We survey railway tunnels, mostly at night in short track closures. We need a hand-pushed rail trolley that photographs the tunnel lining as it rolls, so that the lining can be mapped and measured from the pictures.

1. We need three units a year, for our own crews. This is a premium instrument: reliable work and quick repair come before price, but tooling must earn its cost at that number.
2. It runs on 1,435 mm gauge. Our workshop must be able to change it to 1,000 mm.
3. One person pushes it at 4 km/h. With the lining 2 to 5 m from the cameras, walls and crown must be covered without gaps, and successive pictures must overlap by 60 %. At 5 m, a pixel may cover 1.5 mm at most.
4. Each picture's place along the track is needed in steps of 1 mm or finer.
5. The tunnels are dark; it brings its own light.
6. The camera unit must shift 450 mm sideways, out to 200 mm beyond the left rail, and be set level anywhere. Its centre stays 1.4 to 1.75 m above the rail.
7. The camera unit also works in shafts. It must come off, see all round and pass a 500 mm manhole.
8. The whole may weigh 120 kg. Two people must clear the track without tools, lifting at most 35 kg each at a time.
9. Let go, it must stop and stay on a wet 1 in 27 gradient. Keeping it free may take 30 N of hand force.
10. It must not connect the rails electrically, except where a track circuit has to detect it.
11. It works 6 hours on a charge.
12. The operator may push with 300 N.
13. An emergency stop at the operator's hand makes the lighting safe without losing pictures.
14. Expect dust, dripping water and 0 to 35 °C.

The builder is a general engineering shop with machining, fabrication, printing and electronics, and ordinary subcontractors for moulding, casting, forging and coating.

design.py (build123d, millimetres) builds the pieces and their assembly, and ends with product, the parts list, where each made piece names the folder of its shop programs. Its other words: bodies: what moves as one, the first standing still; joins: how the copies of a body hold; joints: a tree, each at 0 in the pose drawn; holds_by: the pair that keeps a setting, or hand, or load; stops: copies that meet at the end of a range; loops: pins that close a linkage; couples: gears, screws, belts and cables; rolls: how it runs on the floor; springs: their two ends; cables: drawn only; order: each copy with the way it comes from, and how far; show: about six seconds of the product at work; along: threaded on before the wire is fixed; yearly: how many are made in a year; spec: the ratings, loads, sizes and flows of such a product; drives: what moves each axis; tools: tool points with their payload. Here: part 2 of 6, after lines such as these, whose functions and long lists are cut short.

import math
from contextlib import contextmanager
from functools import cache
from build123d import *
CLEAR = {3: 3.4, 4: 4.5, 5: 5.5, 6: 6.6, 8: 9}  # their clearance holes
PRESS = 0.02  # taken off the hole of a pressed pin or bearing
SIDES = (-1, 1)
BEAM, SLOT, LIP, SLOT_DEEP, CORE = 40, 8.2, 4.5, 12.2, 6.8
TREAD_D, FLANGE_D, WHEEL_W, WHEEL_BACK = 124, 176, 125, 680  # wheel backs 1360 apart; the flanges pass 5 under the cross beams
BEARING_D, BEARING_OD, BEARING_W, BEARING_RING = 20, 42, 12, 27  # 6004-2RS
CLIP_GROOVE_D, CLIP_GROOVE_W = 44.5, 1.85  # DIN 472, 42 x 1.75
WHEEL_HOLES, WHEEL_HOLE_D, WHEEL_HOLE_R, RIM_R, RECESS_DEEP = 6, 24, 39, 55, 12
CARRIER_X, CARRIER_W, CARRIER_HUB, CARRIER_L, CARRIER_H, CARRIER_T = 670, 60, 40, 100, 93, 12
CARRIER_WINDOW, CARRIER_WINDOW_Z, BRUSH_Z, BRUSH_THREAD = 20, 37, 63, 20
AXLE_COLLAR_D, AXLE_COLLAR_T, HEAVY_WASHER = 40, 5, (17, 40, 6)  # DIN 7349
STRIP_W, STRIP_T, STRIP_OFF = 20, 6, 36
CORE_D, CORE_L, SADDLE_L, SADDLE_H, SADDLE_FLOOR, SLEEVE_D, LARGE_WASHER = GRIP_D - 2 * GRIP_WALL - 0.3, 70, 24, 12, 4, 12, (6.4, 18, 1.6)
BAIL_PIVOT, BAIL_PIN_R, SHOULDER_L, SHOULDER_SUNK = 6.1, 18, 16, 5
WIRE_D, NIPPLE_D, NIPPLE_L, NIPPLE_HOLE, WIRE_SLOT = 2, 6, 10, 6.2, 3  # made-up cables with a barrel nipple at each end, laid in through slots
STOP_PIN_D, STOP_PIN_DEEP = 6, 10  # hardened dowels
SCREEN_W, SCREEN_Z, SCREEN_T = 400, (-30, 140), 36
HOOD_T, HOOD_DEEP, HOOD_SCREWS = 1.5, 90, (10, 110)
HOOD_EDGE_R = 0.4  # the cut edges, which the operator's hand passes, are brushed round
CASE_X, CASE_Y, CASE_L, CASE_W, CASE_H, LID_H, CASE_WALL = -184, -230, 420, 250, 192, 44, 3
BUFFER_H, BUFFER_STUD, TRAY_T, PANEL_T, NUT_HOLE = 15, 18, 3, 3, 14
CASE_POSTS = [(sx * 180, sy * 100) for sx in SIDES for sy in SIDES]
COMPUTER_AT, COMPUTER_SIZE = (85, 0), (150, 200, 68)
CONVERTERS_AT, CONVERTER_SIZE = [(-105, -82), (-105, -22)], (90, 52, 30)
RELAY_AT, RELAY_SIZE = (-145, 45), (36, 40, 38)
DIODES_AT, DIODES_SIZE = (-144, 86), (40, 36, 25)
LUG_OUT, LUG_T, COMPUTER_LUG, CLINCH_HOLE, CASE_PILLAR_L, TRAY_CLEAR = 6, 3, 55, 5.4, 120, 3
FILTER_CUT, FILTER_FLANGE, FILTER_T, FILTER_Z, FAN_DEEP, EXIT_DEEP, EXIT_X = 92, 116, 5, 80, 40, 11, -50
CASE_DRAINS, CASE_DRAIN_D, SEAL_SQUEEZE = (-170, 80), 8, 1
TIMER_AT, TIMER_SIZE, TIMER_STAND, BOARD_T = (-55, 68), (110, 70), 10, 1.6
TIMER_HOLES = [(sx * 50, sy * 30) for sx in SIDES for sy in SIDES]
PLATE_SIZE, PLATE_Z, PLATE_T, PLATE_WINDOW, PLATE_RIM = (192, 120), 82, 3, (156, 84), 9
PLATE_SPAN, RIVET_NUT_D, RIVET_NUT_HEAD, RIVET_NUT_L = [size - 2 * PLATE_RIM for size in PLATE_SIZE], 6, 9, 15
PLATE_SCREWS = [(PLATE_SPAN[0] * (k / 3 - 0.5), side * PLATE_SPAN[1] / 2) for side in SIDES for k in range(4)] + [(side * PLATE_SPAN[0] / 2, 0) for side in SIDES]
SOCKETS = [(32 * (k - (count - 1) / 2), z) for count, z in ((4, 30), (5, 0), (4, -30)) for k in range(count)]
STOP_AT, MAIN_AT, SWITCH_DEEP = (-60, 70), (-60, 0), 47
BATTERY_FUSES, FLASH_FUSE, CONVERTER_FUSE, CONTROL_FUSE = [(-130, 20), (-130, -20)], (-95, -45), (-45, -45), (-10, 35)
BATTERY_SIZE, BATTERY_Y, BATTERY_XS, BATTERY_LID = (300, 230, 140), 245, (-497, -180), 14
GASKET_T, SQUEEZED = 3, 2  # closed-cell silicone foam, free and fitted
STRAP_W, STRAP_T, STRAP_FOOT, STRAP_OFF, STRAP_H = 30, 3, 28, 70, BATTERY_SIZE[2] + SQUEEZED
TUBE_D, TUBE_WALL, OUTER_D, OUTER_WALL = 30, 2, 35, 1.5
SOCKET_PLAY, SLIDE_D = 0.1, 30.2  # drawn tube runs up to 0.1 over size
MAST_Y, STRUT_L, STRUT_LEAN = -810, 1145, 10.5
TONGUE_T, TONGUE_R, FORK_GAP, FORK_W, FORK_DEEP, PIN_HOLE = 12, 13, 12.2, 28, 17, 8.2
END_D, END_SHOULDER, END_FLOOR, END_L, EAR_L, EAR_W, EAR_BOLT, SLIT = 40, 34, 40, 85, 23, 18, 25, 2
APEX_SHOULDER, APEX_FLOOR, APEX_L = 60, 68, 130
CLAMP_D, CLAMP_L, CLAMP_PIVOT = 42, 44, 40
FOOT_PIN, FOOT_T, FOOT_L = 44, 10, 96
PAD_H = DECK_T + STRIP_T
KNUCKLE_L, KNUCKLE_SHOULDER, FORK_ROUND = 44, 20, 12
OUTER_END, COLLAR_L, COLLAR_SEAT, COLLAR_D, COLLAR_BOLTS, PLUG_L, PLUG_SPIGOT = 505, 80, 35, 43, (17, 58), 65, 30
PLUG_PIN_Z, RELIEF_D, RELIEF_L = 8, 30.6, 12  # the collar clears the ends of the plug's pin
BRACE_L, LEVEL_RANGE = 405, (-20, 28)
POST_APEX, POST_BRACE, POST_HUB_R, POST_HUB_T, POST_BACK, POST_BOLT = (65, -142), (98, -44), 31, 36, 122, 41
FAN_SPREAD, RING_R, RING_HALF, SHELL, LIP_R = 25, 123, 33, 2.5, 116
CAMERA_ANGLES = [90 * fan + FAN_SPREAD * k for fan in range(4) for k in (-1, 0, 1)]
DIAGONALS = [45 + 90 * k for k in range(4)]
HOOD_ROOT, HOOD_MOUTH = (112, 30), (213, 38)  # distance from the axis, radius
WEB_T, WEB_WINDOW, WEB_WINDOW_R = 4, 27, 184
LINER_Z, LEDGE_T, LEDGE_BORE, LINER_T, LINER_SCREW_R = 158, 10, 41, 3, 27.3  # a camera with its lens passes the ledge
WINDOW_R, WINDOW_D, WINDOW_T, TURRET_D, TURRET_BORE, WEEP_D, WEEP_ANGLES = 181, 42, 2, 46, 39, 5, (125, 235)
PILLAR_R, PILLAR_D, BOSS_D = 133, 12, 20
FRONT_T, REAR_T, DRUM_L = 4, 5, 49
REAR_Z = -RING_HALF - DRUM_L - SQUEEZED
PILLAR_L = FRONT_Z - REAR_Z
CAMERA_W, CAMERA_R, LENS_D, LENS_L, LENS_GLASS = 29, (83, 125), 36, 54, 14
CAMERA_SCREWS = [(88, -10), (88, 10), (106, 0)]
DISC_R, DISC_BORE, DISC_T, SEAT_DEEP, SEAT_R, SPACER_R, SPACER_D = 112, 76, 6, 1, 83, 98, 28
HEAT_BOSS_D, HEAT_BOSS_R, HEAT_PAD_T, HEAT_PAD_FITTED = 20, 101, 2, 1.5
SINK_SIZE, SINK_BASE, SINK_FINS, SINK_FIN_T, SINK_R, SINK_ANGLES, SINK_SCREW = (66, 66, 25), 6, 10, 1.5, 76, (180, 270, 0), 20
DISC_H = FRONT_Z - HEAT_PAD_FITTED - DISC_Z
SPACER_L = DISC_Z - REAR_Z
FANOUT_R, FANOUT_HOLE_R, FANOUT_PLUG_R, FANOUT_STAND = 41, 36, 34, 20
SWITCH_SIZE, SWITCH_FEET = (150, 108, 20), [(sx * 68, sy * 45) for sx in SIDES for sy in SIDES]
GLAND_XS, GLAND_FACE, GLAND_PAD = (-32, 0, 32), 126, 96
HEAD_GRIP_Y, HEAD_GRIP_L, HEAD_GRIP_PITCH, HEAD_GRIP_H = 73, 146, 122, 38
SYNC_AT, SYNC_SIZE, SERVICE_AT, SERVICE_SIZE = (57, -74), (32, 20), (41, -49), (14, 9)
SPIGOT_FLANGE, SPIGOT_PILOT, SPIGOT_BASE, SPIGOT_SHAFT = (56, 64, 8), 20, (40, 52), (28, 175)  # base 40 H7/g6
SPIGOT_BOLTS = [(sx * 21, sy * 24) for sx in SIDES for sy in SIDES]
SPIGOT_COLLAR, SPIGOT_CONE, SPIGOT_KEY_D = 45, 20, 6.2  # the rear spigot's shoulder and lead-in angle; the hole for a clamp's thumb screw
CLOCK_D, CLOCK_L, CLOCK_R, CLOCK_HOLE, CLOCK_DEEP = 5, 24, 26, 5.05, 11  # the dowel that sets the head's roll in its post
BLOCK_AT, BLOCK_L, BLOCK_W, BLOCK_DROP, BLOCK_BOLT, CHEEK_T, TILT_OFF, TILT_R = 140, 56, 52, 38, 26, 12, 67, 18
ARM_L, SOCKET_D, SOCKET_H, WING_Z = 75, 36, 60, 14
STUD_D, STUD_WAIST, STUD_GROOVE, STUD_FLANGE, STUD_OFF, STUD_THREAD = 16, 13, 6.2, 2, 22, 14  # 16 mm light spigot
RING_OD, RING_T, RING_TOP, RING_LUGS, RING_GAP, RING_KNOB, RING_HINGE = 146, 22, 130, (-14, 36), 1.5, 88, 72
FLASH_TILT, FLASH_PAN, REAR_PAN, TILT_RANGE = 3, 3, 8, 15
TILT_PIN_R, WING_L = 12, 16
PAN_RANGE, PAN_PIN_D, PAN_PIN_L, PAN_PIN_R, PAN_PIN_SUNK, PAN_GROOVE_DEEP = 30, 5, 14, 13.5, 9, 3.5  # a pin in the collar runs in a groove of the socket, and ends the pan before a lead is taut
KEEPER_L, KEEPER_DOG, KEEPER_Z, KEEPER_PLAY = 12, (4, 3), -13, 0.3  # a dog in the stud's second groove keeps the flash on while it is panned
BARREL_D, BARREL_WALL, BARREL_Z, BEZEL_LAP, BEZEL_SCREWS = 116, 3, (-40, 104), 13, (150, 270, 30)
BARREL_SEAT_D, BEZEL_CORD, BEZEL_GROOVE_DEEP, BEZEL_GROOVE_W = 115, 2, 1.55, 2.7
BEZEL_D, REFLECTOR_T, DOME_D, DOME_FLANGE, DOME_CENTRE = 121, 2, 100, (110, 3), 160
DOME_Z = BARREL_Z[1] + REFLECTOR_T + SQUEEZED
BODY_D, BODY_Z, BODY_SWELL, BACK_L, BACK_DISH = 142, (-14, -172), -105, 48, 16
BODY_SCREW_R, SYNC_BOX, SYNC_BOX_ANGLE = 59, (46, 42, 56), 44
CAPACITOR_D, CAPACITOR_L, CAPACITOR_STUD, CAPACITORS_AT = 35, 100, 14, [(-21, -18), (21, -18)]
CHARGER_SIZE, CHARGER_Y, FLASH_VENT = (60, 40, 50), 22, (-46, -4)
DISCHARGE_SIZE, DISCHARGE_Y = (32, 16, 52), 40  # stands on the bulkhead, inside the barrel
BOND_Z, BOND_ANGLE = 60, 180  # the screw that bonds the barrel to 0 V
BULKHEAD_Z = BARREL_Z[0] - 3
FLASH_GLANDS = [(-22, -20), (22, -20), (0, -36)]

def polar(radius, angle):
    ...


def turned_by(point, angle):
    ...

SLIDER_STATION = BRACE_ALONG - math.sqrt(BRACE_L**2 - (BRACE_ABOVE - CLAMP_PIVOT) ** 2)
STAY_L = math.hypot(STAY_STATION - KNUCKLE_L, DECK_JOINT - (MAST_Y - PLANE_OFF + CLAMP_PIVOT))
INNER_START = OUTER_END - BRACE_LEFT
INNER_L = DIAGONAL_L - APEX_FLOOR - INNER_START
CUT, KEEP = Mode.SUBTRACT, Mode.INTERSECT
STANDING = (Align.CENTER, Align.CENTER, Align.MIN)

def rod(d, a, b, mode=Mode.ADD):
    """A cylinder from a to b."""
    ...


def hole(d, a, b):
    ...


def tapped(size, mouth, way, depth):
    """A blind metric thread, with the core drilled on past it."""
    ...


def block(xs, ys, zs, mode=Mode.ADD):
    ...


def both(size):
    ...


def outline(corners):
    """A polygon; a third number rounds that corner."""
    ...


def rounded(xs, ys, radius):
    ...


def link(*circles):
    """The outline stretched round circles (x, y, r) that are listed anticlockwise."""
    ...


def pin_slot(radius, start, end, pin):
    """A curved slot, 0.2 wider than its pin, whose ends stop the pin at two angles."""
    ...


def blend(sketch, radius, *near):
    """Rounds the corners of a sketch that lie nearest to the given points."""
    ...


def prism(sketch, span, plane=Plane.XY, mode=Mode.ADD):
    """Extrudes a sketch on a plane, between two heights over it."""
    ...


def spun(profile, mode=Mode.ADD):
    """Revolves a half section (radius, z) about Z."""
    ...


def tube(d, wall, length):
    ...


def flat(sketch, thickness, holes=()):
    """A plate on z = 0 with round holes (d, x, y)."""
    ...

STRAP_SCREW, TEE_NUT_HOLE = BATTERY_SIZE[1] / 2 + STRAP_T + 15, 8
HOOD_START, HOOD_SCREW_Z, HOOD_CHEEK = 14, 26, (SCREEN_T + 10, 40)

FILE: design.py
@cache
def make_sun_hood():
    """z runs from the monitor's back toward the operator."""
    half, low, top, t = SCREEN_W / 2, SCREEN_Z[0], SCREEN_Z[1], HOOD_T
    side = [(half, low), (half + t, low), (half + t, top + t, 2 * t)]
    with BuildPart() as part:
        prism(outline([*side, *[(-c[0], *c[1:]) for c in side[::-1]], (-half, top, t), (half, top, t)]), (HOOD_START, HOOD_START + HOOD_DEEP))
        prism(outline([(low, HOOD_CHEEK[0]), (low, HOOD_START + HOOD_DEEP), (top - HOOD_CHEEK[1], HOOD_START + HOOD_DEEP)]), both(2 * SCREEN_W), Plane.YZ, CUT)
        bend_lines = part.edges().filter_by(Axis.Z).filter_by_position(Axis.Y, top - 2 * t, top + 2 * t)
        fillet([e for e in part.edges() - bend_lines if e.length > 1.2 * t], HOOD_EDGE_R)
        for y in HOOD_SCREWS:
            hole(CLEAR[4], (-SCREEN_W, y, HOOD_SCREW_Z), (SCREEN_W, y, HOOD_SCREW_Z))
    return part.part


@cache
def make_battery_strap():
    half, high, t = BATTERY_SIZE[1] / 2, STRAP_H, STRAP_T
    under = [(half + t + STRAP_FOOT, 0), (half, 0, 2 * t), (half, high, t)]
    over = [(half + t + STRAP_FOOT, t), (half + t, t, t), (half + t, high + t, 2 * t)]
    other = lambda side: [(-c[0], *c[1:]) for c in side[::-1]]
    with BuildPart() as part:
        prism(outline(under + other(under) + other(over)[::-1] + over[::-1]), both(STRAP_W), Plane.YZ)
        for side in SIDES:
            hole(CLEAR[6], (0, side * STRAP_SCREW, 0), (0, side * STRAP_SCREW, t))
    return part.part


@cache
def make_strap_pad():
    return flat(rounded(both(STRAP_W - 2), both(BATTERY_SIZE[1] - 30), 2), GASKET_T)


# ---------------------------------------------------------------- control case

def feet_of(size, inset=8):
    return [(sx * (size[0] / 2 - inset), sy * (size[1] / 2 - inset)) for sx in SIDES for sy in SIDES]


def two_feet_of(size):
    return feet_of(size)[::3]


def shifted(points, at):
    return [(at[0] + x, at[1] + y) for x, y in points]


def lugs_of(size):
    return [(side * (size[0] / 2 + LUG_OUT), 0) for side in SIDES]


COMPUTER_LUGS = [(sx * COMPUTER_LUG, sy * (COMPUTER_SIZE[1] / 2 + LUG_OUT)) for sx in SIDES for sy in SIDES]
UNIT_SCREWS = shifted(COMPUTER_LUGS, COMPUTER_AT) + [p for at in CONVERTERS_AT for p in shifted(lugs_of(CONVERTER_SIZE), at)] + shifted(lugs_of(RELAY_SIZE), RELAY_AT) + shifted(lugs_of(DIODES_SIZE), DIODES_AT)
INNER_SIZE = (CASE_L - 2 * CASE_WALL - 6, CASE_W - 2 * CASE_WALL - 6)
PANEL_TOP = CASE_WALL + BUFFER_H + TRAY_T + CASE_PILLAR_L + PANEL_T


@cache
def make_case_tray():
    holes = [(CLEAR[6], *p) for p in CASE_POSTS] + [(CLINCH_HOLE, *p) for p in UNIT_SCREWS] + [(CLEAR[3], *p) for p in shifted(TIMER_HOLES, TIMER_AT)]
    notch = FILTER_FLANGE + 2 * TRAY_CLEAR
    with BuildSketch() as sketch:
        add(rounded(both(INNER_SIZE[0]), both(INNER_SIZE[1]), 10))
        add(rounded((-CASE_L, RIVET_NUT_L + TRAY_CLEAR - CASE_L / 2), both(PLATE_SPAN[0] + RIVET_NUT_HEAD + 2 * TRAY_CLEAR), 3), mode=CUT)
        add(rounded((CASE_L / 2 - FAN_DEEP - TRAY_CLEAR, CASE_L), both(notch), 3), mode=CUT)
        add(rounded((EXIT_X - notch / 2, EXIT_X + notch / 2), (CASE_W / 2 - 1 - EXIT_DEEP - TRAY_CLEAR, CASE_W), 3), mode=CUT)
    return flat(sketch.sketch, TRAY_T, holes)


@cache
def make_case_panel():
    holes = [(CLEAR[6], *p) for p in CASE_POSTS] + [(22.3, *p) for p in (STOP_AT, MAIN_AT)] + [(16.3, *p) for p in (*BATTERY_FUSES, FLASH_FUSE, CONVERTER_FUSE, CONTROL_FUSE)]
    return flat(rounded(both(INNER_SIZE[0]), both(INNER_SIZE[1]), 10), PANEL_T, holes)


@cache
def make_panel_seal():
    """Round the panel's edge; drawn free, into the case's walls."""
    grown = 2 * (SEAL_SQUEEZE - CASE_WALL)
    with BuildSketch() as sketch:
        add(rounded(both(CASE_L + grown), both(CASE_W + grown), 4 + SEAL_SQUEEZE))
        add(rounded(both(INNER_SIZE[0]), both(INNER_SIZE[1]), 10), mode=CUT)
    return flat(sketch.sketch, GASKET_T)


@cache
def make_connector_plate():
    return flat(rounded(both(PLATE_SIZE[0]), both(PLATE_SIZE[1]), 6), PLATE_T, [(16.3, *p) for p in SOCKETS] + [(CLEAR[4], *p) for p in PLATE_SCREWS])


@cache
def make_plate_gasket():
    with BuildSketch() as sketch:
        add(rounded(both(PLATE_SIZE[0]), both(PLATE_SIZE[1]), 6))
        RectangleRounded(*PLATE_WINDOW, 2, mode=CUT)
    return flat(sketch.sketch, GASKET_T, [(RIVET_NUT_HEAD + 0.5, *p) for p in PLATE_SCREWS])


@cache
def make_timing_board():
    return flat(rounded(both(TIMER_SIZE[0]), both(TIMER_SIZE[1]), 3), BOARD_T, [(3.2, *p) for p in TIMER_HOLES])


# ---------------------------------------------------------------- mast

def add_tongue(shoulder):
    """The flat eye of a tube end, with its pin along y at the origin."""
    with BuildSketch() as sketch:
        Circle(TONGUE_R)
        Rectangle(2 * TONGUE_R, shoulder, align=(Align.CENTER, Align.MIN))
        Circle(PIN_HOLE / 2, mode=CUT)
    prism(sketch.sketch, both(TONGUE_T), Plane.XZ)


def eared(d, reach):
    """A ring's outline with a pinch ear toward +x."""
    with BuildSketch() as sketch:
        Circle(d / 2)
        Rectangle(reach, EAR_W, align=(Align.MIN, Align.CENTER))
        blend(sketch, 5.5, (d / 2, EAR_W / 2), (d / 2, -EAR_W / 2))
    return sketch.sketch


def cut_pinch(x, z):
    """A pinch screw along y: clear in the near half of the ear, tapped in the far half."""
    hole(CLEAR[6], (x, -EAR_W, z), (x, 0, z))
    hole(6, (x, 0, z), (x, EAR_W, z))


EAR_REACH, SLIT_FROM = EAR_BOLT + 9, TONGUE_R + 0.5
PINCH_D, COLLAR_SEAT_D = TUBE_D + SOCKET_PLAY, OUTER_D + SOCKET_PLAY


@cache
def make_pinch_end():
    with BuildPart() as part:
        rod(END_D, (0, 0, END_SHOULDER), (0, 0, END_L))
        prism(eared(END_D, EAR_REACH), (END_L - EAR_L, END_L))
        fillet(part.edges().filter_by(Axis.Y).group_by(Axis.X)[-1], 9)
        add_tongue(END_SHOULDER)
        spun([(0, END_FLOOR), (PINCH_D / 2, END_FLOOR), (PINCH_D / 2, END_L - 0.5), (PINCH_D / 2 + 0.5, END_L), (0, END_L)], CUT)
        block((SLIT_FROM, EAR_REACH), both(SLIT), (END_SHOULDER, END_L), CUT)
        cut_pinch(EAR_BOLT, END_L - EAR_L / 2)
    return part.part


def bonded_profile(tube_d, shoulder, floor, length):
    r, bore = tube_d / 2 + 5, tube_d / 2 + SOCKET_PLAY
    return [(r - 1, length), (r, length - 1), (r, shoulder)], [(0, floor), (bore, floor), (bore, length - 0.8), (bore + 0.8, length)]


APEX_END = bonded_profile(TUBE_D, APEX_SHOULDER, APEX_FLOOR, APEX_L)
FOOT_END = bonded_profile(OUTER_D, END_SHOULDER, END_FLOOR, END_L)
DRAIN_D = 4


def bonded_end(outside, inside):
    with BuildPart() as part:
        spun([*outside, (0, outside[-1][1]), *inside])
        add_tongue(outside[-1][1])
    return part.part


@cache
def make_apex_end():
    return bonded_end(*APEX_END)


@cache
def make_foot_end():
    with BuildPart() as part:
        add(bonded_end(*FOOT_END))
        hole(DRAIN_D, (0, 12, END_SHOULDER), (0, 12, END_FLOOR))
    return part.part


def cut_slide_bore(d, z0, z1):
    spun([(0, z0), (d / 2 + 0.5, z0), (d / 2, z0 + 0.5), (d / 2, z1 - 0.5), (d / 2 + 0.5, z1), (0, z1)], CUT)


@cache
def make_tube_clamp():
    """Pinch ear toward +x, fork toward -x."""
    half, r = CLAMP_L / 2, CLAMP_D / 2
    with BuildSketch() as plan:
        add(eared(CLAMP_D, EAR_REACH + 1))
        Rectangle(CLAMP_PIVOT + TONGUE_R, FORK_W, align=(Align.MAX, Align.CENTER))
        blend(plan, 5.5, (-r, FORK_W / 2), (-r, -FORK_W / 2))
        add(rounded((-2 * CLAMP_PIVOT, -r - 2), both(FORK_GAP), 5.5), mode=CUT)
    with BuildPart() as part:
        prism(plan.sketch, both(CLAMP_L))
        prism(outline([(EAR_REACH + 1, -12, 6), (EAR_REACH + 1, 12, 6), (r + 3, half), (-r - 3, half), (-CLAMP_PIVOT - TONGUE_R, 9, 12), (-CLAMP_PIVOT - TONGUE_R, -9, 12), (-r - 3, -half), (r + 3, -half)]), both(2 * CLAMP_D), Plane.XZ, KEEP)
        cut_slide_bore(SLIDE_D, -half, half)
        block((TONGUE_R, 2 * EAR_REACH), both(SLIT), both(CLAMP_L), CUT)
        cut_pinch(EAR_BOLT + 1, 0)
        hole(PIN_HOLE, (-CLAMP_PIVOT, -FORK_W, 0), (-CLAMP_PIVOT, FORK_W, 0))
    return part.part


@cache
def make_slide_collar():
    with BuildPart() as part:
        prism(eared(COLLAR_D, EAR_REACH + 1), (0, COLLAR_L))
        fillet(part.edges().filter_by(Axis.Y).group_by(Axis.X)[-1], 9)
        cut_slide_bore(SLIDE_D, -1, COLLAR_L)
        spun([(0, 0), (COLLAR_SEAT_D / 2 + 0.5, 0), (COLLAR_SEAT_D / 2, 0.5), (COLLAR_SEAT_D / 2, COLLAR_SEAT), (0, COLLAR_SEAT)], CUT)
        hole(RELIEF_D, (0, 0, COLLAR_SEAT), (0, 0, COLLAR_SEAT + RELIEF_L))
        block((TONGUE_R, 2 * EAR_REACH), both(SLIT), (0, COLLAR_L), CUT)
        for z in COLLAR_BOLTS:
            cut_pinch(EAR_BOLT + 2, z)
    return part.part


PLUG_R, PLUG_NECK = OUTER_D / 2 - OUTER_WALL - 0.15, TUBE_D / 2 - TUBE_WALL - 0.1
PLUG_OUTSIDE = [(PLUG_NECK - 1, PLUG_SPIGOT), (PLUG_NECK, PLUG_SPIGOT - 1), (PLUG_NECK, 0), (PLUG_R, 0), (PLUG_R, 1 - PLUG_L), (PLUG_R - 1, -PLUG_L)]
PLUG_PIN = 5
LEVEL_STOPS = [SLIDER_STATION + end + side * (CLAMP_L + PLUG_PIN) / 2 for end, side in zip(LEVEL_RANGE, SIDES)]  # they catch the head when its clamp is loosened


@cache
def make_slide_plug():
    with BuildPart() as part:
        spun([(0, PLUG_SPIGOT), *PLUG_OUTSIDE, (0, -PLUG_L)])
        hole(PLUG_PIN, (0, -TUBE_D, PLUG_PIN_Z), (0, TUBE_D, PLUG_PIN_Z))
    return part.part


@cache
def make_upright_strut():
    return tube(TUBE_D, TUBE_WALL, STRUT_L - 2 * END_FLOOR)


@cache
def make_rear_stay():
    return tube(TUBE_D, TUBE_WALL, STAY_L - 2 * END_FLOOR)


@cache
def make_short_brace():
    return tube(TUBE_D, TUBE_WALL, BRACE_L - 2 * END_FLOOR)


@cache
def make_outer_tube():
    return tube(OUTER_D, OUTER_WALL, OUTER_END - END_FLOOR)


@cache
def make_long_diagonal():
    with BuildPart() as part:
        add(tube(TUBE_D, TUBE_WALL, INNER_L))
        for z in (PLUG_PIN_Z, *[station - INNER_START for station in LEVEL_STOPS]):
            hole(PLUG_PIN - PRESS, (0, -TUBE_D, z), (0, TUBE_D, z))
    return part.part


@cache
def make_mast_foot():
    with BuildPart() as part:
        prism(rounded(both(BEAM), both(FOOT_L), 6), (0, FOOT_T))
        prism(outline([(-TONGUE_R, FOOT_T), (TONGUE_R, FOOT_T), (TONGUE_R, FOOT_PIN + TONGUE_R, FORK_ROUND), (-TONGUE_R, FOOT_PIN + TONGUE_R, FORK_ROUND)]), both(FORK_W), Plane.XZ)
        block(both(BEAM), both(FORK_GAP), (FOOT_PIN - FORK_DEEP, 2 * FOOT_PIN), CUT)
        hole(PIN_HOLE, (0, -FORK_W, FOOT_PIN), (0, FORK_W, FOOT_PIN))
        for side in SIDES:
            hole(CLEAR[8], (0, side * STRIP_OFF, 0), (0, side * STRIP_OFF, FOOT_T))
    return part.part


@cache
def make_foot_pad():
    return flat(rounded(both(BEAM), both(FOOT_L), 6), PAD_H, [(CLEAR[8], 0, side * STRIP_OFF) for side in SIDES])


@cache
def make_stay_knuckle():
    """An eye for the foot's pin (y) below, a fork for the stay's pin (x) above."""
    with BuildPart() as part:
        prism(outline([(-TONGUE_R, KNUCKLE_SHOULDER), (TONGUE_R, KNUCKLE_SHOULDER), (TONGUE_R, KNUCKLE_L + TONGUE_R, FORK_ROUND), (-TONGUE_R, KNUCKLE_L + TONGUE_R, FORK_ROUND)]), both(FORK_W), Plane.YZ)
        add_tongue(KNUCKLE_SHOULDER)
        block(both(FORK_GAP), both(FORK_W), (KNUCKLE_L - FORK_DEEP, 2 * KNUCKLE_L), CUT)
        hole(PIN_HOLE, (-FORK_W, 0, KNUCKLE_L), (FORK_W, 0, KNUCKLE_L))
    return part.part


POST_EAR, POST_TOP, POST_SLIT, POST_WINDOW = 26, POST_BOLT + 11, 6, 44


@cache
def make_head_post():
    with BuildSketch() as hub:
        Circle(POST_HUB_R)
        add(rounded(both(POST_EAR), (0, POST_TOP), 2))
        blend(hub, 5.5, (POST_EAR / 2, POST_HUB_R), (-POST_EAR / 2, POST_HUB_R))
    with BuildPart() as part:
        prism(hub.sketch, both(POST_HUB_T))
        prism(link((0, 0, POST_HUB_R), (*POST_APEX, 15), (*POST_BRACE, 15)), both(TONGUE_T))
        hole(POST_WINDOW, (57, -68, -TONGUE_T), (57, -68, TONGUE_T))
        cut_slide_bore(SPIGOT_BASE[0], *both(POST_HUB_T))
        block(both(POST_SLIT), (0, POST_TOP), both(POST_HUB_T), CUT)
        hole(CLEAR[8], (0, POST_BOLT, 0), (-POST_EAR, POST_BOLT, 0))
        hole(8, (0, POST_BOLT, 0), (POST_EAR, POST_BOLT, 0))
        hole(CLOCK_HOLE, (0, -CLOCK_R, POST_HUB_T / 2), (0, -CLOCK_R, POST_HUB_T / 2 - CLOCK_DEEP))
        for x, y in (POST_APEX, POST_BRACE):
            hole(PIN_HOLE, (x, y, -TONGUE_T), (x, y, TONGUE_T))
    return part.part


# ---------------------------------------------------------------- camera head

def hood_radius(distance):
    return HOOD_ROOT[1] + (HOOD_MOUTH[1] - HOOD_ROOT[1]) * (distance - HOOD_ROOT[0]) / (HOOD_MOUTH[0] - HOOD_ROOT[0])


def radial(angle):
    """The place of something that looks outward along its z, with its x along the head's axis."""
    return Location(Plane((0, 0, 0), x_dir=(0, 0, 1), z_dir=(*polar(1, angle), 0)))


SEAL_BORE, SEAL_CORD, SEAL_FITTED, SEPTUM = 44, 2.5, 1.95, 1.2
LINER_SCREWS = [polar(LINER_SCREW_R, a) for a in (60, 180, 300)]
WEEP_Z = LINER_Z + LINER_T + WEEP_D / 2 - 0.5
WEEPS = [[(*polar(r, a), WEEP_Z) for r in (TURRET_D / 2 + 1, HOOD_MOUTH[1])] for a in WEEP_ANGLES]  # toward the rear


@cache
def make_hood_fan():
    """A quarter of the ring: three hoods, the windowed web and the boss for one pillar. Its seams lie in the creases between hoods, and are bonded."""
    hoods, mouth, ledge = (FAN_SPREAD, 90 - FAN_SPREAD, 90), HOOD_MOUTH[0], LINER_Z - LEDGE_T
    groove, floor = (SEAL_BORE / 2 - 0.2, SEAL_BORE / 2 + SEAL_CORD + 0.7), LINER_Z - SEAL_FITTED
    with BuildPart() as cone:
        spun([(0, HOOD_ROOT[0]), HOOD_ROOT[::-1], HOOD_MOUTH[::-1], (0, mouth)])
    with BuildPart() as room:
        spun([(0, 100), (hood_radius(100) - SHELL, 100), (hood_radius(ledge) - SHELL, ledge), (LEDGE_BORE / 2, ledge), (LEDGE_BORE / 2, LINER_Z), (groove[0], LINER_Z), (groove[0], floor),
              (groove[1], floor), (groove[1], LINER_Z), (hood_radius(LINER_Z) - SHELL, LINER_Z), (hood_radius(mouth + 1) - SHELL, mouth + 1), (0, mouth + 1)])
        for x, y in LINER_SCREWS:
            rod(1.7, (x, y, LINER_Z - 8), (x, y, LINER_Z + 1))
        for ends in WEEPS:
            rod(WEEP_D, *ends)
        apex, half = SEPTUM / math.sin(math.radians(FAN_SPREAD / 2)), 2 * mouth * math.tan(math.radians(FAN_SPREAD / 2))
        prism(outline([(0, apex), (half, apex + 2 * mouth), (-half, apex + 2 * mouth)]), both(4 * RING_HALF), Plane.YZ, KEEP)
    rim = [turned_by((mouth - 2, side * (HOOD_MOUTH[1] - 1.5)), angle) for angle in (0, *hoods, 90 + FAN_SPREAD) for side in SIDES]
    with BuildSketch() as web:
        add(outline([(0, 0), *rim]))
        with Locations(Rot(0, 0, 45) * Pos(WEB_WINDOW_R, 0)):
            RectangleRounded(WEB_WINDOW + 3, WEB_WINDOW, 1.5, mode=CUT)
    with BuildPart() as part:
        prism(web.sketch, both(WEB_T))
        Cylinder(RING_R, 2 * RING_HALF)
        prism(link((*polar(PILLAR_R, 45), BOSS_D / 2), (*polar(RING_R - 12, 45), BOSS_D / 2)), both(2 * RING_HALF))
        with Locations(*[radial(a) for a in hoods]):
            add(cone.part)
        prism(outline([(0, 0), polar(2 * mouth, FAN_SPREAD / 2 + 0.02), polar(2 * mouth, 90 + FAN_SPREAD / 2 - 0.02)]), both(4 * RING_HALF), mode=KEEP)
        Cylinder(LIP_R, 4 * RING_HALF, mode=CUT)
        Cylinder(RING_R - SHELL - 0.5, 2 * RING_HALF - 6, mode=CUT)
        with Locations(*[radial(a) for a in hoods]):
            add(room.part, mode=CUT)
        hole(PILLAR_D + 0.5, (*polar(PILLAR_R, 45), -RING_HALF), (*polar(PILLAR_R, 45), RING_HALF))
    return part.part


@cache
def make_hood_liner():
    """Matt black. The window is bonded flush in its turret, so that drips run off into the gutter and out by the weep holes.
    Three screws draw it on the ledge's O-ring; with it off, the lens stands 21 mm proud, with 13 mm of room round its focus ring."""
    root, top, mouth, rim = LINER_Z, LINER_Z + LINER_T, HOOD_MOUTH[0], WINDOW_R + WINDOW_T
    outer = lambda z: hood_radius(z) - SHELL - 0.3
    with BuildPart() as part:
        spun([(TURRET_BORE / 2, root), (outer(root), root), (outer(mouth), mouth), (outer(mouth) - 1.2, mouth), (outer(top) - 1.2, top), (TURRET_D / 2, top),
              (TURRET_D / 2, rim), (WINDOW_D / 2 + 0.2, rim), (WINDOW_D / 2 + 0.2, WINDOW_R), (TURRET_BORE / 2, WINDOW_R)])
        for x, y in LINER_SCREWS:
            hole(2.6, (x, y, root), (x, y, top))
        for ends in WEEPS:
            hole(WEEP_D, *ends)
    return part.part


def cover_outline(inner=0):
    with BuildSketch() as sketch:
        Circle(RING_R)
        for angle in DIAGONALS:
            add(link((*polar(PILLAR_R, angle), BOSS_D / 2), (*polar(RING_R - 12, angle), BOSS_D / 2)))
        if inner:
            Circle(inner, mode=CUT)
    return sketch.sketch


PILLARS = [polar(PILLAR_R, a) for a in DIAGONALS]
SPACERS = [polar(SPACER_R, a) for a in DIAGONALS]
FANOUT_HOLES = [polar(FANOUT_HOLE_R, a) for a in DIAGONALS]
HEAT_BOSSES = [polar(HEAT_BOSS_R, 90 * fan + side * FAN_SPREAD / 2) for fan in range(4) for side in SIDES]
HEAT_SINKS = [polar(SINK_R, a) for a in SINK_ANGLES]
SINK_FEET = [(0, side * SINK_SCREW) for side in SIDES]
SINK_SCREWS = [p for spot in HEAT_SINKS for p in shifted(SINK_FEET, spot)]
HEAD_GRIP_HOLES = [(side * HEAD_GRIP_PITCH / 2, HEAD_GRIP_Y) for side in SIDES]
COVER_HOLES = [(SPIGOT_PILOT + 0.2, 0, 0), *[(CLEAR[6], *p) for p in PILLARS + SPIGOT_BOLTS]]

@cache
def make_front_cover():
    with BuildSketch() as sketch:
        add(cover_outline())
        for at, size in ((SYNC_AT, SYNC_SIZE), (SERVICE_AT, SERVICE_SIZE)):
            with Locations(at):
                RectangleRounded(size[0] + 0.4, size[1] + 0.4, 1, mode=CUT)
    return flat(sketch.sketch, FRONT_T, COVER_HOLES + [(CLEAR[6], *p) for p in HEAD_GRIP_HOLES])


@cache
def make_rear_cover():
    return flat(cover_outline(), REAR_T, COVER_HOLES + [(CLEAR[5], *p) for p in SPACERS] + [(CLEAR[4], *p) for p in SWITCH_FEET + SINK_SCREWS])


@cache
def make_cover_gasket():
    return flat(cover_outline(LIP_R), GASKET_T, [(PILLAR_D + 0.5, *p) for p in PILLARS])


GLAND_WALL = 4


@cache
def make_switch_drum():
    """Houses the Ethernet switch behind the ring; its lip centres the four fans, which are bonded to it."""
    with BuildPart() as part:
        prism(cover_outline(), (0, DRUM_L))
        block(both(GLAND_PAD), (-GLAND_FACE, -100), (8, DRUM_L - 8))
        rod(2 * LIP_R - 0.6, (0, 0, DRUM_L), (0, 0, DRUM_L + 2.5))
        spun([(0, 0), (LIP_R, 0), (LIP_R, 3), (RING_R - SHELL, 6), (RING_R - SHELL, DRUM_L - 8), (LIP_R - 2.3, DRUM_L - 3), (LIP_R - 2.3, DRUM_L + 3), (0, DRUM_L + 3)], CUT)
        block(both(GLAND_PAD - 6), (GLAND_WALL - GLAND_FACE, -100), (11, DRUM_L - 11), CUT)
        for x, y in PILLARS:
            hole(PILLAR_D + 0.5, (x, y, 0), (x, y, DRUM_L))
        for x in GLAND_XS:
            hole(16.4, (x, -GLAND_FACE, DRUM_L / 2), (x, -100, DRUM_L / 2))
    return part.part


CAMERA_HOLES = [turned_by(p, a) for a in CAMERA_ANGLES for p in CAMERA_SCREWS]


@cache
def make_camera_carrier():
    """Twelve milled seats on its rear face aim the cameras; their screws and, through its bore, all plugs are reached from the front. Its bosses carry heat to the front cover."""
    with BuildPart() as part:
        Cylinder(DISC_R, DISC_T, align=STANDING)
        hole(2 * DISC_BORE, (0, 0, 0), (0, 0, DISC_T))
        with BuildSketch():
            Circle(SEAT_R)
            with Locations(*[Rot(0, 0, a) for a in CAMERA_ANGLES]):
                Rectangle(DISC_R + 1, CAMERA_W + 0.1, align=(Align.MIN, Align.CENTER))
        extrude(amount=SEAT_DEEP, mode=CUT)
        for x, y in HEAT_BOSSES:
            rod(HEAT_BOSS_D, (x, y, DISC_T), (x, y, DISC_H))
        for d, points in ((CLEAR[3], CAMERA_HOLES), (CLEAR[5], SPACERS)):
            with Locations(*points):
                Cylinder(d / 2, DISC_T, align=STANDING, mode=CUT)
    return part.part


def pillar_profile(d, length):
    r = d / 2
    return [(r - 0.5, length), (r, length - 0.5), (r, 0.5), (r - 0.5, 0)]


PILLAR_THREAD = 18


def pillar(d, length, size):
    with BuildPart() as part:
        spun([(0, length), *pillar_profile(d, length), (0, 0)])
        tapped(size, (0, 0, 0), (0, 0, 1), PILLAR_THREAD)
        tapped(size, (0, 0, length), (0, 0, -1), PILLAR_THREAD)
    return part.part


@cache
def make_pillar():
    return pillar(PILLAR_D, PILLAR_L, 6)


@cache
def make_carrier_spacer():
    """Thick, to lead the cameras' heat into the rear cover."""
    return pillar(SPACER_D, SPACER_L, 5)


@cache
def make_trigger_board():
    with BuildSketch() as sketch:
        Circle(FANOUT_R)
    return flat(sketch.sketch, BOARD_T, [(3.2, *p) for p in FANOUT_HOLES])


SPIGOT_BASE_R, SPIGOT_SHAFT_R = SPIGOT_BASE[0] / 2 - 0.02, SPIGOT_SHAFT[0] / 2 - 0.02
SPIGOT_OUTSIDE = [(SPIGOT_SHAFT_R - 1, SPIGOT_SHAFT[1]), (SPIGOT_SHAFT_R, SPIGOT_SHAFT[1] - 1), (SPIGOT_SHAFT_R, SPIGOT_BASE[1], 2), (SPIGOT_BASE_R - 1, SPIGOT_BASE[1]), (SPIGOT_BASE_R, SPIGOT_BASE[1] - 1), (SPIGOT_BASE_R, SPIGOT_FLANGE[2])]
SPIGOT_NOSE = [(SPIGOT_PILOT / 2, 0), (SPIGOT_PILOT / 2, -2.5), (SPIGOT_PILOT / 2 - 0.5, -3)]
SPIGOT_SHOULDER = POST_BACK - POST_HUB_T / 2 + REAR_Z - REAR_T
SPIGOT_CONE_END = round(SPIGOT_BASE[1] + (SPIGOT_BASE_R - SPIGOT_SHAFT_R) / math.tan(math.radians(SPIGOT_CONE)), 1)
REAR_SPIGOT_OUTSIDE = [*SPIGOT_OUTSIDE[:2], (SPIGOT_SHAFT_R, SPIGOT_CONE_END), (SPIGOT_BASE_R, SPIGOT_BASE[1]), (SPIGOT_BASE_R, SPIGOT_SHOULDER), (SPIGOT_COLLAR / 2, SPIGOT_SHOULDER), (SPIGOT_COLLAR / 2, SPIGOT_FLANGE[2])]


def flanged_spigot(outside):
    with BuildPart() as part:
        spun([(0, SPIGOT_SHAFT[1]), *outside, (outside[-1][0], 0), *SPIGOT_NOSE, (0, -3)])
        prism(rounded(both(SPIGOT_FLANGE[0]), both(SPIGOT_FLANGE[1]), 6), (0, SPIGOT_FLANGE[2]))
        for x, y in SPIGOT_BOLTS:
            hole(CLEAR[6], (x, y, 0), (x, y, SPIGOT_FLANGE[2]))
        hole(SPIGOT_KEY_D, (-SPIGOT_SHAFT[0], 0, BLOCK_AT), (SPIGOT_SHAFT[0], 0, BLOCK_AT))
    return part.part


@cache
def make_spigot():
    return flanged_spigot(SPIGOT_OUTSIDE)


@cache
def make_rear_spigot():
    """Its cone leads the head into the post, its shoulder stops it there, and its dowel clocks it."""
    with BuildPart() as part:
        add(flanged_spigot(REAR_SPIGOT_OUTSIDE))
        hole(CLOCK_D - PRESS, (0, -CLOCK_R, 0), (0, -CLOCK_R, SPIGOT_FLANGE[2]))
    return part.part


# ---------------------------------------------------------------- flash brackets

CHEEK_X, BLOCK_BACK = BLOCK_W / 2 - CHEEK_T, 6 - BLOCK_W / 2


@cache
def make_spigot_clamp():
    """Grips the spigot, which runs along z; its cheek carries the tilt. A thumb screw that enters the spigot keeps it from turning or sliding off with its lever let off."""
    half = BLOCK_W / 2
    with BuildPart() as part:
        prism(outline([(half, -18, 1), (half, 21, 2), (BLOCK_BACK, 21, 14), (BLOCK_BACK, -18, 4), (-EAR_W / 2, -18, 6.5), (-EAR_W / 2, -BLOCK_DROP, 2), (EAR_W / 2, -BLOCK_DROP, 2), (EAR_W / 2, -18, 6.5)]), both(BLOCK_L))
        with BuildSketch() as cheek:
            with Locations((0, TILT_OFF)):
                Circle(TILT_R - 1)
                Rectangle(2 * TILT_R - 2, TILT_OFF, align=(Align.CENTER, Align.MAX))
                Circle(PIN_HOLE / 2, mode=CUT)
                add(pin_slot(TILT_PIN_R, 270 - TILT_RANGE, 270 + TILT_RANGE, STOP_PIN_D), mode=CUT)
        prism(cheek.sketch_local, (CHEEK_X + 0.5, half), Plane.YZ)
        hole(SPIGOT_SHAFT[0], (0, 0, -BLOCK_L / 2), (0, 0, BLOCK_L / 2))
        block(both(SLIT), (-BLOCK_DROP, 0), both(BLOCK_L), CUT)
        hole(CLEAR[6], (0, -BLOCK_BOLT - 3, 0), (EAR_W / 2, -BLOCK_BOLT - 3, 0))
        hole(6, (0, -BLOCK_BOLT - 3, 0), (-EAR_W / 2, -BLOCK_BOLT - 3, 0))
        hole(6, (0, 0, 0), (BLOCK_BACK, 0, 0))
    return part.part


@cache
def make_socket_arm():
    """An upright socket for the light spigot, on an arm that reaches along y to the tilt. Both ends have the pan's groove, for a flash that hangs or stands."""
    r = SOCKET_D / 2
    with BuildSketch() as plan:
        Circle(r)
        with Locations((r, 0)):
            Rectangle(CHEEK_T, ARM_L + TILT_R, align=(Align.MAX, Align.MIN))
        blend(plan, 5.5, (r - CHEEK_T, r))
    with BuildPart() as part:
        prism(plan.sketch, both(2 * TILT_R))
        fillet(part.edges().filter_by(Axis.X).group_by(Axis.Y)[-1], TILT_R - 1)
        Cylinder(r, SOCKET_H)
        cut_slide_bore(STUD_D, *both(SOCKET_H))
        for side in SIDES:
            prism(pin_slot(PAN_PIN_R, 180 - PAN_RANGE, 180 + PAN_RANGE, PAN_PIN_D), (side * SOCKET_H / 2, side * (SOCKET_H / 2 - PAN_GROOVE_DEEP)), mode=CUT)
        hole(8, (0, ARM_L, 0), (r, ARM_L, 0))
        hole(STOP_PIN_D - PRESS, (0, ARM_L + TILT_PIN_R, 0), (r, ARM_L + TILT_PIN_R, 0))
        hole(6, (0, 0, WING_Z), (0, -r, WING_Z))
        hole(6, (0, 0, KEEPER_Z), (-r, 0, KEEPER_Z))
    return part.part


STUD_R, STUD_TOP, STUD_TOMMY = STUD_D / 2 - 0.03, STUD_FLANGE + SOCKET_H - 2, 4
STUD_GROOVES = [STUD_FLANGE + SOCKET_H / 2 + side * WING_Z for side in (1, -1)]
STUD_OUTSIDE = [(STUD_R - 1, STUD_TOP), (STUD_R, STUD_TOP - 1), *[p for z in STUD_GROOVES for p in ((STUD_R, z + STUD_GROOVE / 2), (STUD_WAIST / 2, z + STUD_GROOVE / 2), (STUD_WAIST / 2, z - STUD_GROOVE / 2), (STUD_R, z - STUD_GROOVE / 2))],
                (STUD_R, STUD_FLANGE), (10, STUD_FLANGE), (10, 0),
                (3.9, 0), (3.9, -3), (5, -3), (5, 1.1 - STUD_THREAD), (3.9, -STUD_THREAD)]


@cache
def make_flash_stud():
    """Tightened by a bar through its tip, with high-strength thread lock."""
    with BuildPart() as part:
        spun([(0, STUD_TOP), *STUD_OUTSIDE, (0, -STUD_THREAD)])
        hole(STUD_TOMMY, (0, -STUD_D, STUD_TOP - 5.5), (0, STUD_D, STUD_TOP - 5.5))
    return part.part


def collar_half(side):
    """One jaw of the flash collar, lapped over the other at the hinge below."""
    lug, knuckle = abs(RING_LUGS[side > 0]), 10
    with BuildSketch() as sketch:
        Circle(RING_OD / 2)
        add(outline([(0, 0), (side * lug, 0), (side * lug, RING_TOP, 8 if side < 0 else 4), (0, RING_TOP)]))
        blend(sketch, 12, (side * lug, math.sqrt(RING_OD**2 / 4 - lug**2)))
        add(outline([(side * RING_GAP, -200), (side * RING_GAP, 200), (-side * 200, 200), (-side * 200, -200)]), mode=CUT)
        with Locations((0, -RING_HINGE)):
            Circle(knuckle)
        Circle(BARREL_D / 2, mode=CUT)
    with BuildPart() as part:
        prism(sketch.sketch, both(RING_T))
        hole(2 * knuckle + 1, (0, -RING_HINGE, 0), (0, -RING_HINGE, side * RING_T))
        hole(6 if side > 0 else CLEAR[6], (0, -RING_HINGE, -RING_T), (0, -RING_HINGE, RING_T))
        hole(CLEAR[8] if side > 0 else 8, (0, RING_KNOB, 0), (side * lug, RING_KNOB, 0))
        if side > 0:
            tapped(10, (STUD_OFF, RING_TOP, 0), (0, -1, 0), STUD_THREAD + 3)
            hole(PAN_PIN_D - PRESS, (STUD_OFF - PAN_PIN_R, RING_TOP, 0), (STUD_OFF - PAN_PIN_R, RING_TOP - PAN_PIN_SUNK - 1, 0))
    return part.part


@cache
def make_collar_saddle():
    return collar_half(1)


@cache
def make_collar_jaw():
    return collar_half(-1)


# ---------------------------------------------------------------- flashes

BARREL_R, BARREL_BORE = BARREL_D / 2, BARREL_D / 2 - BARREL_WALL
BEZEL_SCREW_Z, BARREL_STEP_Z = BARREL_Z[1] - BEZEL_LAP + 4.5, BARREL_Z[1] - BEZEL_LAP - 1
BARREL_SEAT = [(BARREL_SEAT_D / 2 - 0.5, BARREL_Z[1]), (BARREL_SEAT_D / 2, BARREL_Z[1] - 1.5), (BARREL_SEAT_D / 2, BARREL_STEP_Z + 0.5), (BARREL_R, BARREL_STEP_Z)]
BEZEL_BORE, BEZEL_GROOVE_D, BEZEL_GROOVE_Z = BARREL_SEAT_D + 0.2, BARREL_SEAT_D + 2 * BEZEL_GROOVE_DEEP, (BARREL_Z[1] - 2 - BEZEL_GROOVE_W, BARREL_Z[1] - 2)


@cache
def make_flash_barrel():
    with BuildPart() as part:
        spun([(BARREL_BORE, BARREL_Z[1]), *BARREL_SEAT, (BARREL_R, BARREL_Z[0]), (BARREL_BORE, BARREL_Z[0])])
        for angle in BEZEL_SCREWS:
            hole(3, (0, 0, BEZEL_SCREW_Z), (*polar(BARREL_D, angle), BEZEL_SCREW_Z))
        hole(4, (0, 0, BOND_Z), (*polar(BARREL_D, BOND_ANGLE), BOND_Z))
    return part.part


BEZEL_Z = (BARREL_Z[1] - BEZEL_LAP, DOME_Z + DOME_FLANGE[1] + SQUEEZED)
BEZEL_OUTSIDE = [(BEZEL_D / 2 - 2, BEZEL_Z[1] + 3), (BEZEL_D / 2, BEZEL_Z[1] + 1), (BEZEL_D / 2, BEZEL_Z[0] + 0.5), (BEZEL_D / 2 - 0.5, BEZEL_Z[0])]
BEZEL_INSIDE = [(BEZEL_BORE / 2 + 0.5, BEZEL_Z[0]), (BEZEL_BORE / 2, BEZEL_Z[0] + 0.5), (BEZEL_BORE / 2, BEZEL_Z[1]), (DOME_D / 2 + 1, BEZEL_Z[1]), (DOME_D / 2 + 1, BEZEL_Z[1] + 3)]


@cache
def make_flash_bezel():
    with BuildPart() as part:
        spun(BEZEL_OUTSIDE + BEZEL_INSIDE)
        hole(BEZEL_GROOVE_D, *[(0, 0, z) for z in BEZEL_GROOVE_Z])
        for angle in BEZEL_SCREWS:
            hole(CLEAR[3], (0, 0, BEZEL_SCREW_Z), (*polar(BARREL_D, angle), BEZEL_SCREW_Z))
    return part.part


HOLDER_SCREWS = [(side * 24, 0) for side in SIDES]


@cache
def make_reflector():
    with BuildSketch() as sketch:
        Circle(BARREL_R - 1)
    return flat(sketch.sketch, REFLECTOR_T, [(26, 0, 0), *[(CLEAR[3], *p) for p in HOLDER_SCREWS]])


@cache
def make_dome_gasket():
    return tube(BARREL_D - 2, (BARREL_D - 2 - DOME_D - 1) / 2, GASKET_T)


BODY_SCREWS = [polar(BODY_SCREW_R, a) for a in DIAGONALS]
DISCHARGE_SCREWS = shifted(lugs_of(DISCHARGE_SIZE), (0, DISCHARGE_Y))
SYNC_BOX_Z = BODY_Z[1] + 6
BACK_Z, BACK_TOP = BODY_Z[1] - BACK_L, BODY_Z[1] - SQUEEZED
DISH_Z, DISH_T = BACK_Z + BACK_DISH, GLAND_WALL
BACK_FLOOR = DISH_Z + DISH_T


def body_skin(wall):
    """The flash body's half section, swelling from the barrel to its full girth."""
    nose, r = BARREL_R + 3 - wall, BODY_D / 2 - wall
    with BuildSketch(Plane.XZ) as sketch:
        with BuildLine():
            Spline((nose, BODY_Z[0]), (r, BODY_SWELL), tangents=((0.2, -1), (0, -1)))
            Polyline((r, BODY_SWELL), (r, BODY_Z[1]), (0, BODY_Z[1]), (0, BODY_Z[0]), (nose, BODY_Z[0]))
        make_face()
    return sketch.sketch


@cache
def make_flash_body():
    """Bonded on the barrel; its cradle holds the capacitors, and its four posts set the squeeze of the back's gasket."""
    cradle = (BULKHEAD_Z - 30, BULKHEAD_Z)
    with BuildPart() as part:
        revolve(body_skin(0), Axis.Z)
        with BuildPart():
            for z, width, top in ((BODY_Z[0] - 2, 44, BARREL_R + 24), (-70, 52, BODY_D / 2 + 10), (-140, 40, BODY_D / 2 + 1)):
                with BuildSketch(Plane.XY.offset(z)):
                    add(rounded(both(width), (40, top), 9))
            loft()
        with BuildPart(mode=CUT):
            revolve(body_skin(SHELL), Axis.Z)
            block(both(200), both(200), (BULKHEAD_Z, 0), CUT)
            for x, y in BODY_SCREWS:
                hole(21, (x, y, BODY_Z[1]), (x, y, BODY_Z[1] + 14))
            for x, y in CAPACITORS_AT:
                hole(CAPACITOR_D + 4.5, (x, y, cradle[0]), (x, y, cradle[1]))
        hole(BARREL_D + 0.3, (0, 0, BARREL_Z[0]), (0, 0, 0))
        for x, y in CAPACITORS_AT:
            hole(CAPACITOR_D + 0.4, (x, y, cradle[0]), (x, y, cradle[1]))
            hole(CLEAR[8], (x, y, cradle[1]), (x, y, BARREL_Z[0]))
        block(both(40), (CHARGER_Y - 7, CHARGER_Y + 7), (cradle[1], BARREL_Z[0]), CUT)
        for x, y in DISCHARGE_SCREWS:
            hole(CLEAR[4], (x, y, cradle[1]), (x, y, BARREL_Z[0]))
        for x, y in BODY_SCREWS:
            rod(12, (x, y, BACK_FLOOR), (x, y, BODY_Z[1]))
            hole(2.7, (x, y, BACK_FLOOR), (x, y, BACK_FLOOR + 14))
    return part.part


BACK_R, BACK_BAND = BODY_D / 2 + 1, 10
BACK_OUTSIDE = [(BACK_R - 6, BACK_Z), (BACK_R - 4, BACK_Z + 2), (BACK_R, BACK_TOP - BACK_BAND), (BACK_R, BACK_TOP - 1), (BACK_R - 1, BACK_TOP)]
BACK_INSIDE = [(BACK_R - 5, BACK_TOP), (BACK_R - 6, BACK_FLOOR)]
BACK_DISH_WALL = [(BACK_R - 8, BACK_Z), (BACK_R - 8.5, DISH_Z)]
CHARGER_SCREWS = shifted(two_feet_of(CHARGER_SIZE), (0, CHARGER_Y))
BACK_HOLES = [*[(3.9, *p) for p in BODY_SCREWS], *[(CLEAR[4], *p) for p in CHARGER_SCREWS], *[(12.4, *p) for p in FLASH_GLANDS], (16.4, *FLASH_VENT)]


@cache
def make_flash_back():
    """Shuts the 330 V room, and is the heat sink of the charger that is screwed to its floor: 14 W raise it about 18 K."""
    with BuildPart() as part:
        spun([(0, DISH_Z), *BACK_DISH_WALL[::-1], *BACK_OUTSIDE, *BACK_INSIDE, (0, BACK_FLOOR)])
        for d, x, y in BACK_HOLES:
            hole(d, (x, y, DISH_Z), (x, y, BACK_FLOOR))
    return part.part


@cache
def make_back_gasket():
    return tube(BODY_D, 4, GASKET_T)


# ---------------------------------------------------------------- bought parts

def add_shank(d, length):
    spun([(0, 0), (d / 2, 0), (d / 2, 0.5 - length), (d / 2 - 0.5, -length), (0, -length)])


def hexagon(across_flats):
    with BuildSketch() as sketch:
        RegularPolygon(across_flats / 2, 6, major_radius=False)
    return sketch.sketch


KEY = {3: 2.5, 4: 3, 5: 4, 6: 5, 8: 6}
FLATS = {3: 5.5, 4: 7, 5: 8, 6: 10, 8: 13, 16: 24}


@cache
def make_cap_screw(d, length):
    r = {3: 5.5, 4: 7, 5: 8.5, 6: 10, 8: 13}[d] / 2
    with BuildPart() as part:
        spun([(0, 0), (r, 0), (r, 0.9 * d), (r - 0.1 * d, d), (0, d)])
        add_shank(d, length)
        prism(hexagon(KEY[d]), (0.45 * d, d), mode=CUT)
    return part.part


@cache
def make_button_screw(d, length):
    r, high = {3: 5.7, 4: 7.6, 5: 9.5, 6: 10.5, 8: 14}[d] / 2, 0.55 * d
    with BuildPart() as part:
        spun([(0, 0), (r, 0), (r, 0.15 * high), (0.9 * r, 0.45 * high), (0.45 * r, high), (0, high)])
        add_shank(d, length)
        prism(hexagon(0.6 * d), (0.4 * high, high), mode=CUT)
    return part.part


@cache
def make_flanged_screw(d, length):
    with BuildPart() as part:
        add(make_button_screw(d, length))
        rod(17.8, (0, 0, 0), (0, 0, 1.5))
    return part.part


@cache
def make_sunk_screw(d, length):
    with BuildPart() as part:
        spun([(0, 0), (1.12 * d, 0), (0, -1.12 * d)])
        add_shank(d, length)
        prism(hexagon(0.6 * d), (-0.4 * d, 0), mode=CUT)
    return part.part


@cache
def make_tapping_screw(d, length):
    with BuildPart() as part:
        spun([(0, 0), (0.95 * d, 0), (0.95 * d, 0.7 * d, 0.4 * d), (0, 0.7 * d)])
        add_shank(d, length)
    return part.part


@cache
def make_lock_nut(d):
    body, high = {3: (2.4, 4), 4: (3.2, 5), 6: (5.2, 7), 8: (6.8, 9.2), 16: (14.8, 19.6)}[d]
    with BuildPart() as part:
        prism(hexagon(FLATS[d]), (0, body))
        spun([(0, 0), (FLATS[d] / 2, 0), (FLATS[d], 0.3 * d), (FLATS[d], body), (0, body)], KEEP)
        spun([(0, body), (0.47 * FLATS[d], body), (0.4 * FLATS[d], high), (0, high)])
        hole(d, (0, 0, 0), (0, 0, high))
    return part.part


@cache
def make_tee_nut():
    """Its four prongs are left out."""
    with BuildPart() as part:
        spun([(3, 1.3), (9.5, 1.3), (9.5, 0), (3.85, 0), (3.85, -7.7), (3, -7.7)])
    return part.part


@cache
def make_knurled_nut():
    with BuildPart() as part:
        spun([(3, 0), (12, 0, 0.5), (12, 6, 0.5), (3, 6)])
    return part.part


@cache
def make_panel_nut(d):
    return flat(hexagon(d + 4), 3, [(d, 0, 0)])


@cache
def make_washer(d):
    bore, outside, thick = {6: LARGE_WASHER, 8: (8.4, 16, 1.6), 16: HEAVY_WASHER}[d]
    return tube(outside, (outside - bore) / 2, thick)


@cache
def make_pin(d, length):
    with BuildPart() as part:
        Cylinder(d / 2, length, align=STANDING)
        chamfer(part.edges().filter_by(GeomType.CIRCLE), 0.4)
    return part.part


@cache
def make_slot_nut():
    with BuildPart() as part:
        prism(outline([(-6.75, 0), (-6.75, -4), (-4.35, -6.4), (4.35, -6.4), (6.75, -4), (6.75, 0), (3.9, 0), (3.9, 1.2), (-3.9, 1.2), (-3.9, 0)]), both(22), Plane.YZ)
        hole(8, (0, 0, -7), (0, 0, 2))
    return part.part


@cache
def make_standoff(length):
    return flat(hexagon(5.5), length, [(3, 0, 0)])


@cache
def make_case_pillar():
    with BuildPart() as part:
        prism(hexagon(FLATS[6]), (0, CASE_PILLAR_L))
        tapped(6, (0, 0, 0), (0, 0, 1), PILLAR_THREAD)
        tapped(6, (0, 0, CASE_PILLAR_L), (0, 0, -1), PILLAR_THREAD)
    return part.part


@cache
def make_clinch_nut():
    with BuildPart() as part:
        spun([(2, -0.9), (CLINCH_HOLE / 2, -0.9), (CLINCH_HOLE / 2, 0), (3.95, 0), (3.95, 2), (2, 2)])
    return part.part


@cache
def make_rivet_nut():
    """Its head sets the squeeze of the gasket; the collar that it folds behind the wall is left out."""
    with BuildPart() as part:
        rod(RIVET_NUT_HEAD, (0, 0, 0), (0, 0, SQUEEZED))
        add_shank(RIVET_NUT_D, RIVET_NUT_L)
        hole(4.7, (0, 0, SQUEEZED), (0, 0, -5))
        hole(4, (0, 0, 0), (0, 0, 2 - RIVET_NUT_L))
    return part.part


@cache
def make_bearing_inner():
    return tube(BEARING_RING, (BEARING_RING - BEARING_D) / 2, BEARING_W)


@cache
def make_bearing_outer():
    seal, ring, r = BEARING_RING / 2 + 0.1, 17.5, BEARING_OD / 2
    with BuildPart() as part:
        spun([(seal, 0.3), (ring, 0.3), (ring, 0), (r, 0, 0.6), (r, BEARING_W, 0.6), (ring, BEARING_W), (ring, BEARING_W - 0.3), (seal, BEARING_W - 0.3)])
    return part.part


@cache
def make_circlip():
    with BuildSketch() as sketch:
        Circle(CLIP_GROOVE_D / 2)
        with Locations((0, -0.8)):
            Circle(CLIP_GROOVE_D / 2 - 3.3, mode=CUT)
        Rectangle(7, CLIP_GROOVE_D, align=(Align.CENTER, Align.MAX), mode=CUT)
    return flat(sketch.sketch, 1.75)


@cache
def make_shoulder_screw():
    with BuildPart() as part:
        rod(10, (0, 0, 0), (0, 0, 4.5))
        rod(5.97, (0, 0, 0), (0, 0, -SHOULDER_L))
        rod(5, (0, 0, -SHOULDER_L), (0, 0, -SHOULDER_L - 9.5))
        prism(hexagon(3), (2, 4.5), mode=CUT)
    return part.part


@cache
def make_cable_adjuster():
    """Locked by its nut in the middle of its travel; slotted for the wire, which leaves by a flared mouth."""
    with BuildPart() as part:
        add_shank(6, 11)
        prism(hexagon(10), (0, 3))
        rod(6, (0, 0, 3), (0, 0, 8))
        prism(hexagon(10), (8, 12))
        rod(8, (0, 0, 12), (0, 0, 26))
        spun([(0, -11), (2.3, -11), (1.25, -6.5, 15), (1.25, 14), (2.6, 14), (2.6, 26), (0, 26)], CUT)
        block((0, 10), both(WIRE_D + 0.2), (-11, 26), CUT)
    return part.part


@cache
def make_barrel_nipple():
    """The wire leaves along +x."""
    with BuildPart() as part:
        Cylinder(NIPPLE_D / 2, NIPPLE_L)
        chamfer(part.edges().filter_by(GeomType.CIRCLE), 0.5)
        hole(WIRE_D + 0.2, (-1, 0, 0), (NIPPLE_D, 0, 0))
    return part.part


BRUSH_REACH = CARRIER_HUB + WHEEL_BACK + RECESS_DEEP - CARRIER_X


@cache
def make_shorting_brush():
    """An insulating holder with a socket for the lead; the spring inside it presses the brush on the wheel's back."""
    with BuildPart() as part:
        add_shank(10, BRUSH_THREAD - 4)
        rod(8, (0, 0, 0), (0, 0, 8 - BRUSH_REACH))
        rod(6, (0, 0, 0), (0, 0, -BRUSH_REACH))
        prism(hexagon(13), (0, 6))
        rod(9, (0, 0, 6), (0, 0, 20))
    return part.part


@cache
def make_lock_pin():
    """Its button lets the two balls sink into the shank."""
    ball = -FORK_W - 1.2
    with BuildPart() as part:
        add_shank(7.96, FORK_W + 8)
        spun([(0, 0), (6.5, 0), (6.5, 5), (4.5, 7), (4.5, 14), (10, 17), (10, 22, 2), (3, 22), (3, 27), (0, 27)])
        with Locations(*[(side * 3.2, 0, ball) for side in SIDES]):
            Sphere(1.4)
    return part.part


@cache
def make_clamping_lever(d, length):
    """The lever points along +x."""
    seat, hub, foot, top, reach, tip = {6: (5, 7, 4, 20, 45, 30), 8: (6.5, 9.25, 6, 26, 63, 39)}[d]
    with BuildPart() as part:
        spun([(0, 0), (seat, 0), (seat, foot), (hub, foot), (hub - 0.5, top, 3), (0, top)])
        add_shank(d, length)
        prism(link((0, top - 7, 5.5), (reach - 3.5, tip - 3.5, 3.5)), both(1.4 * d), Plane.XZ)
    return part.part
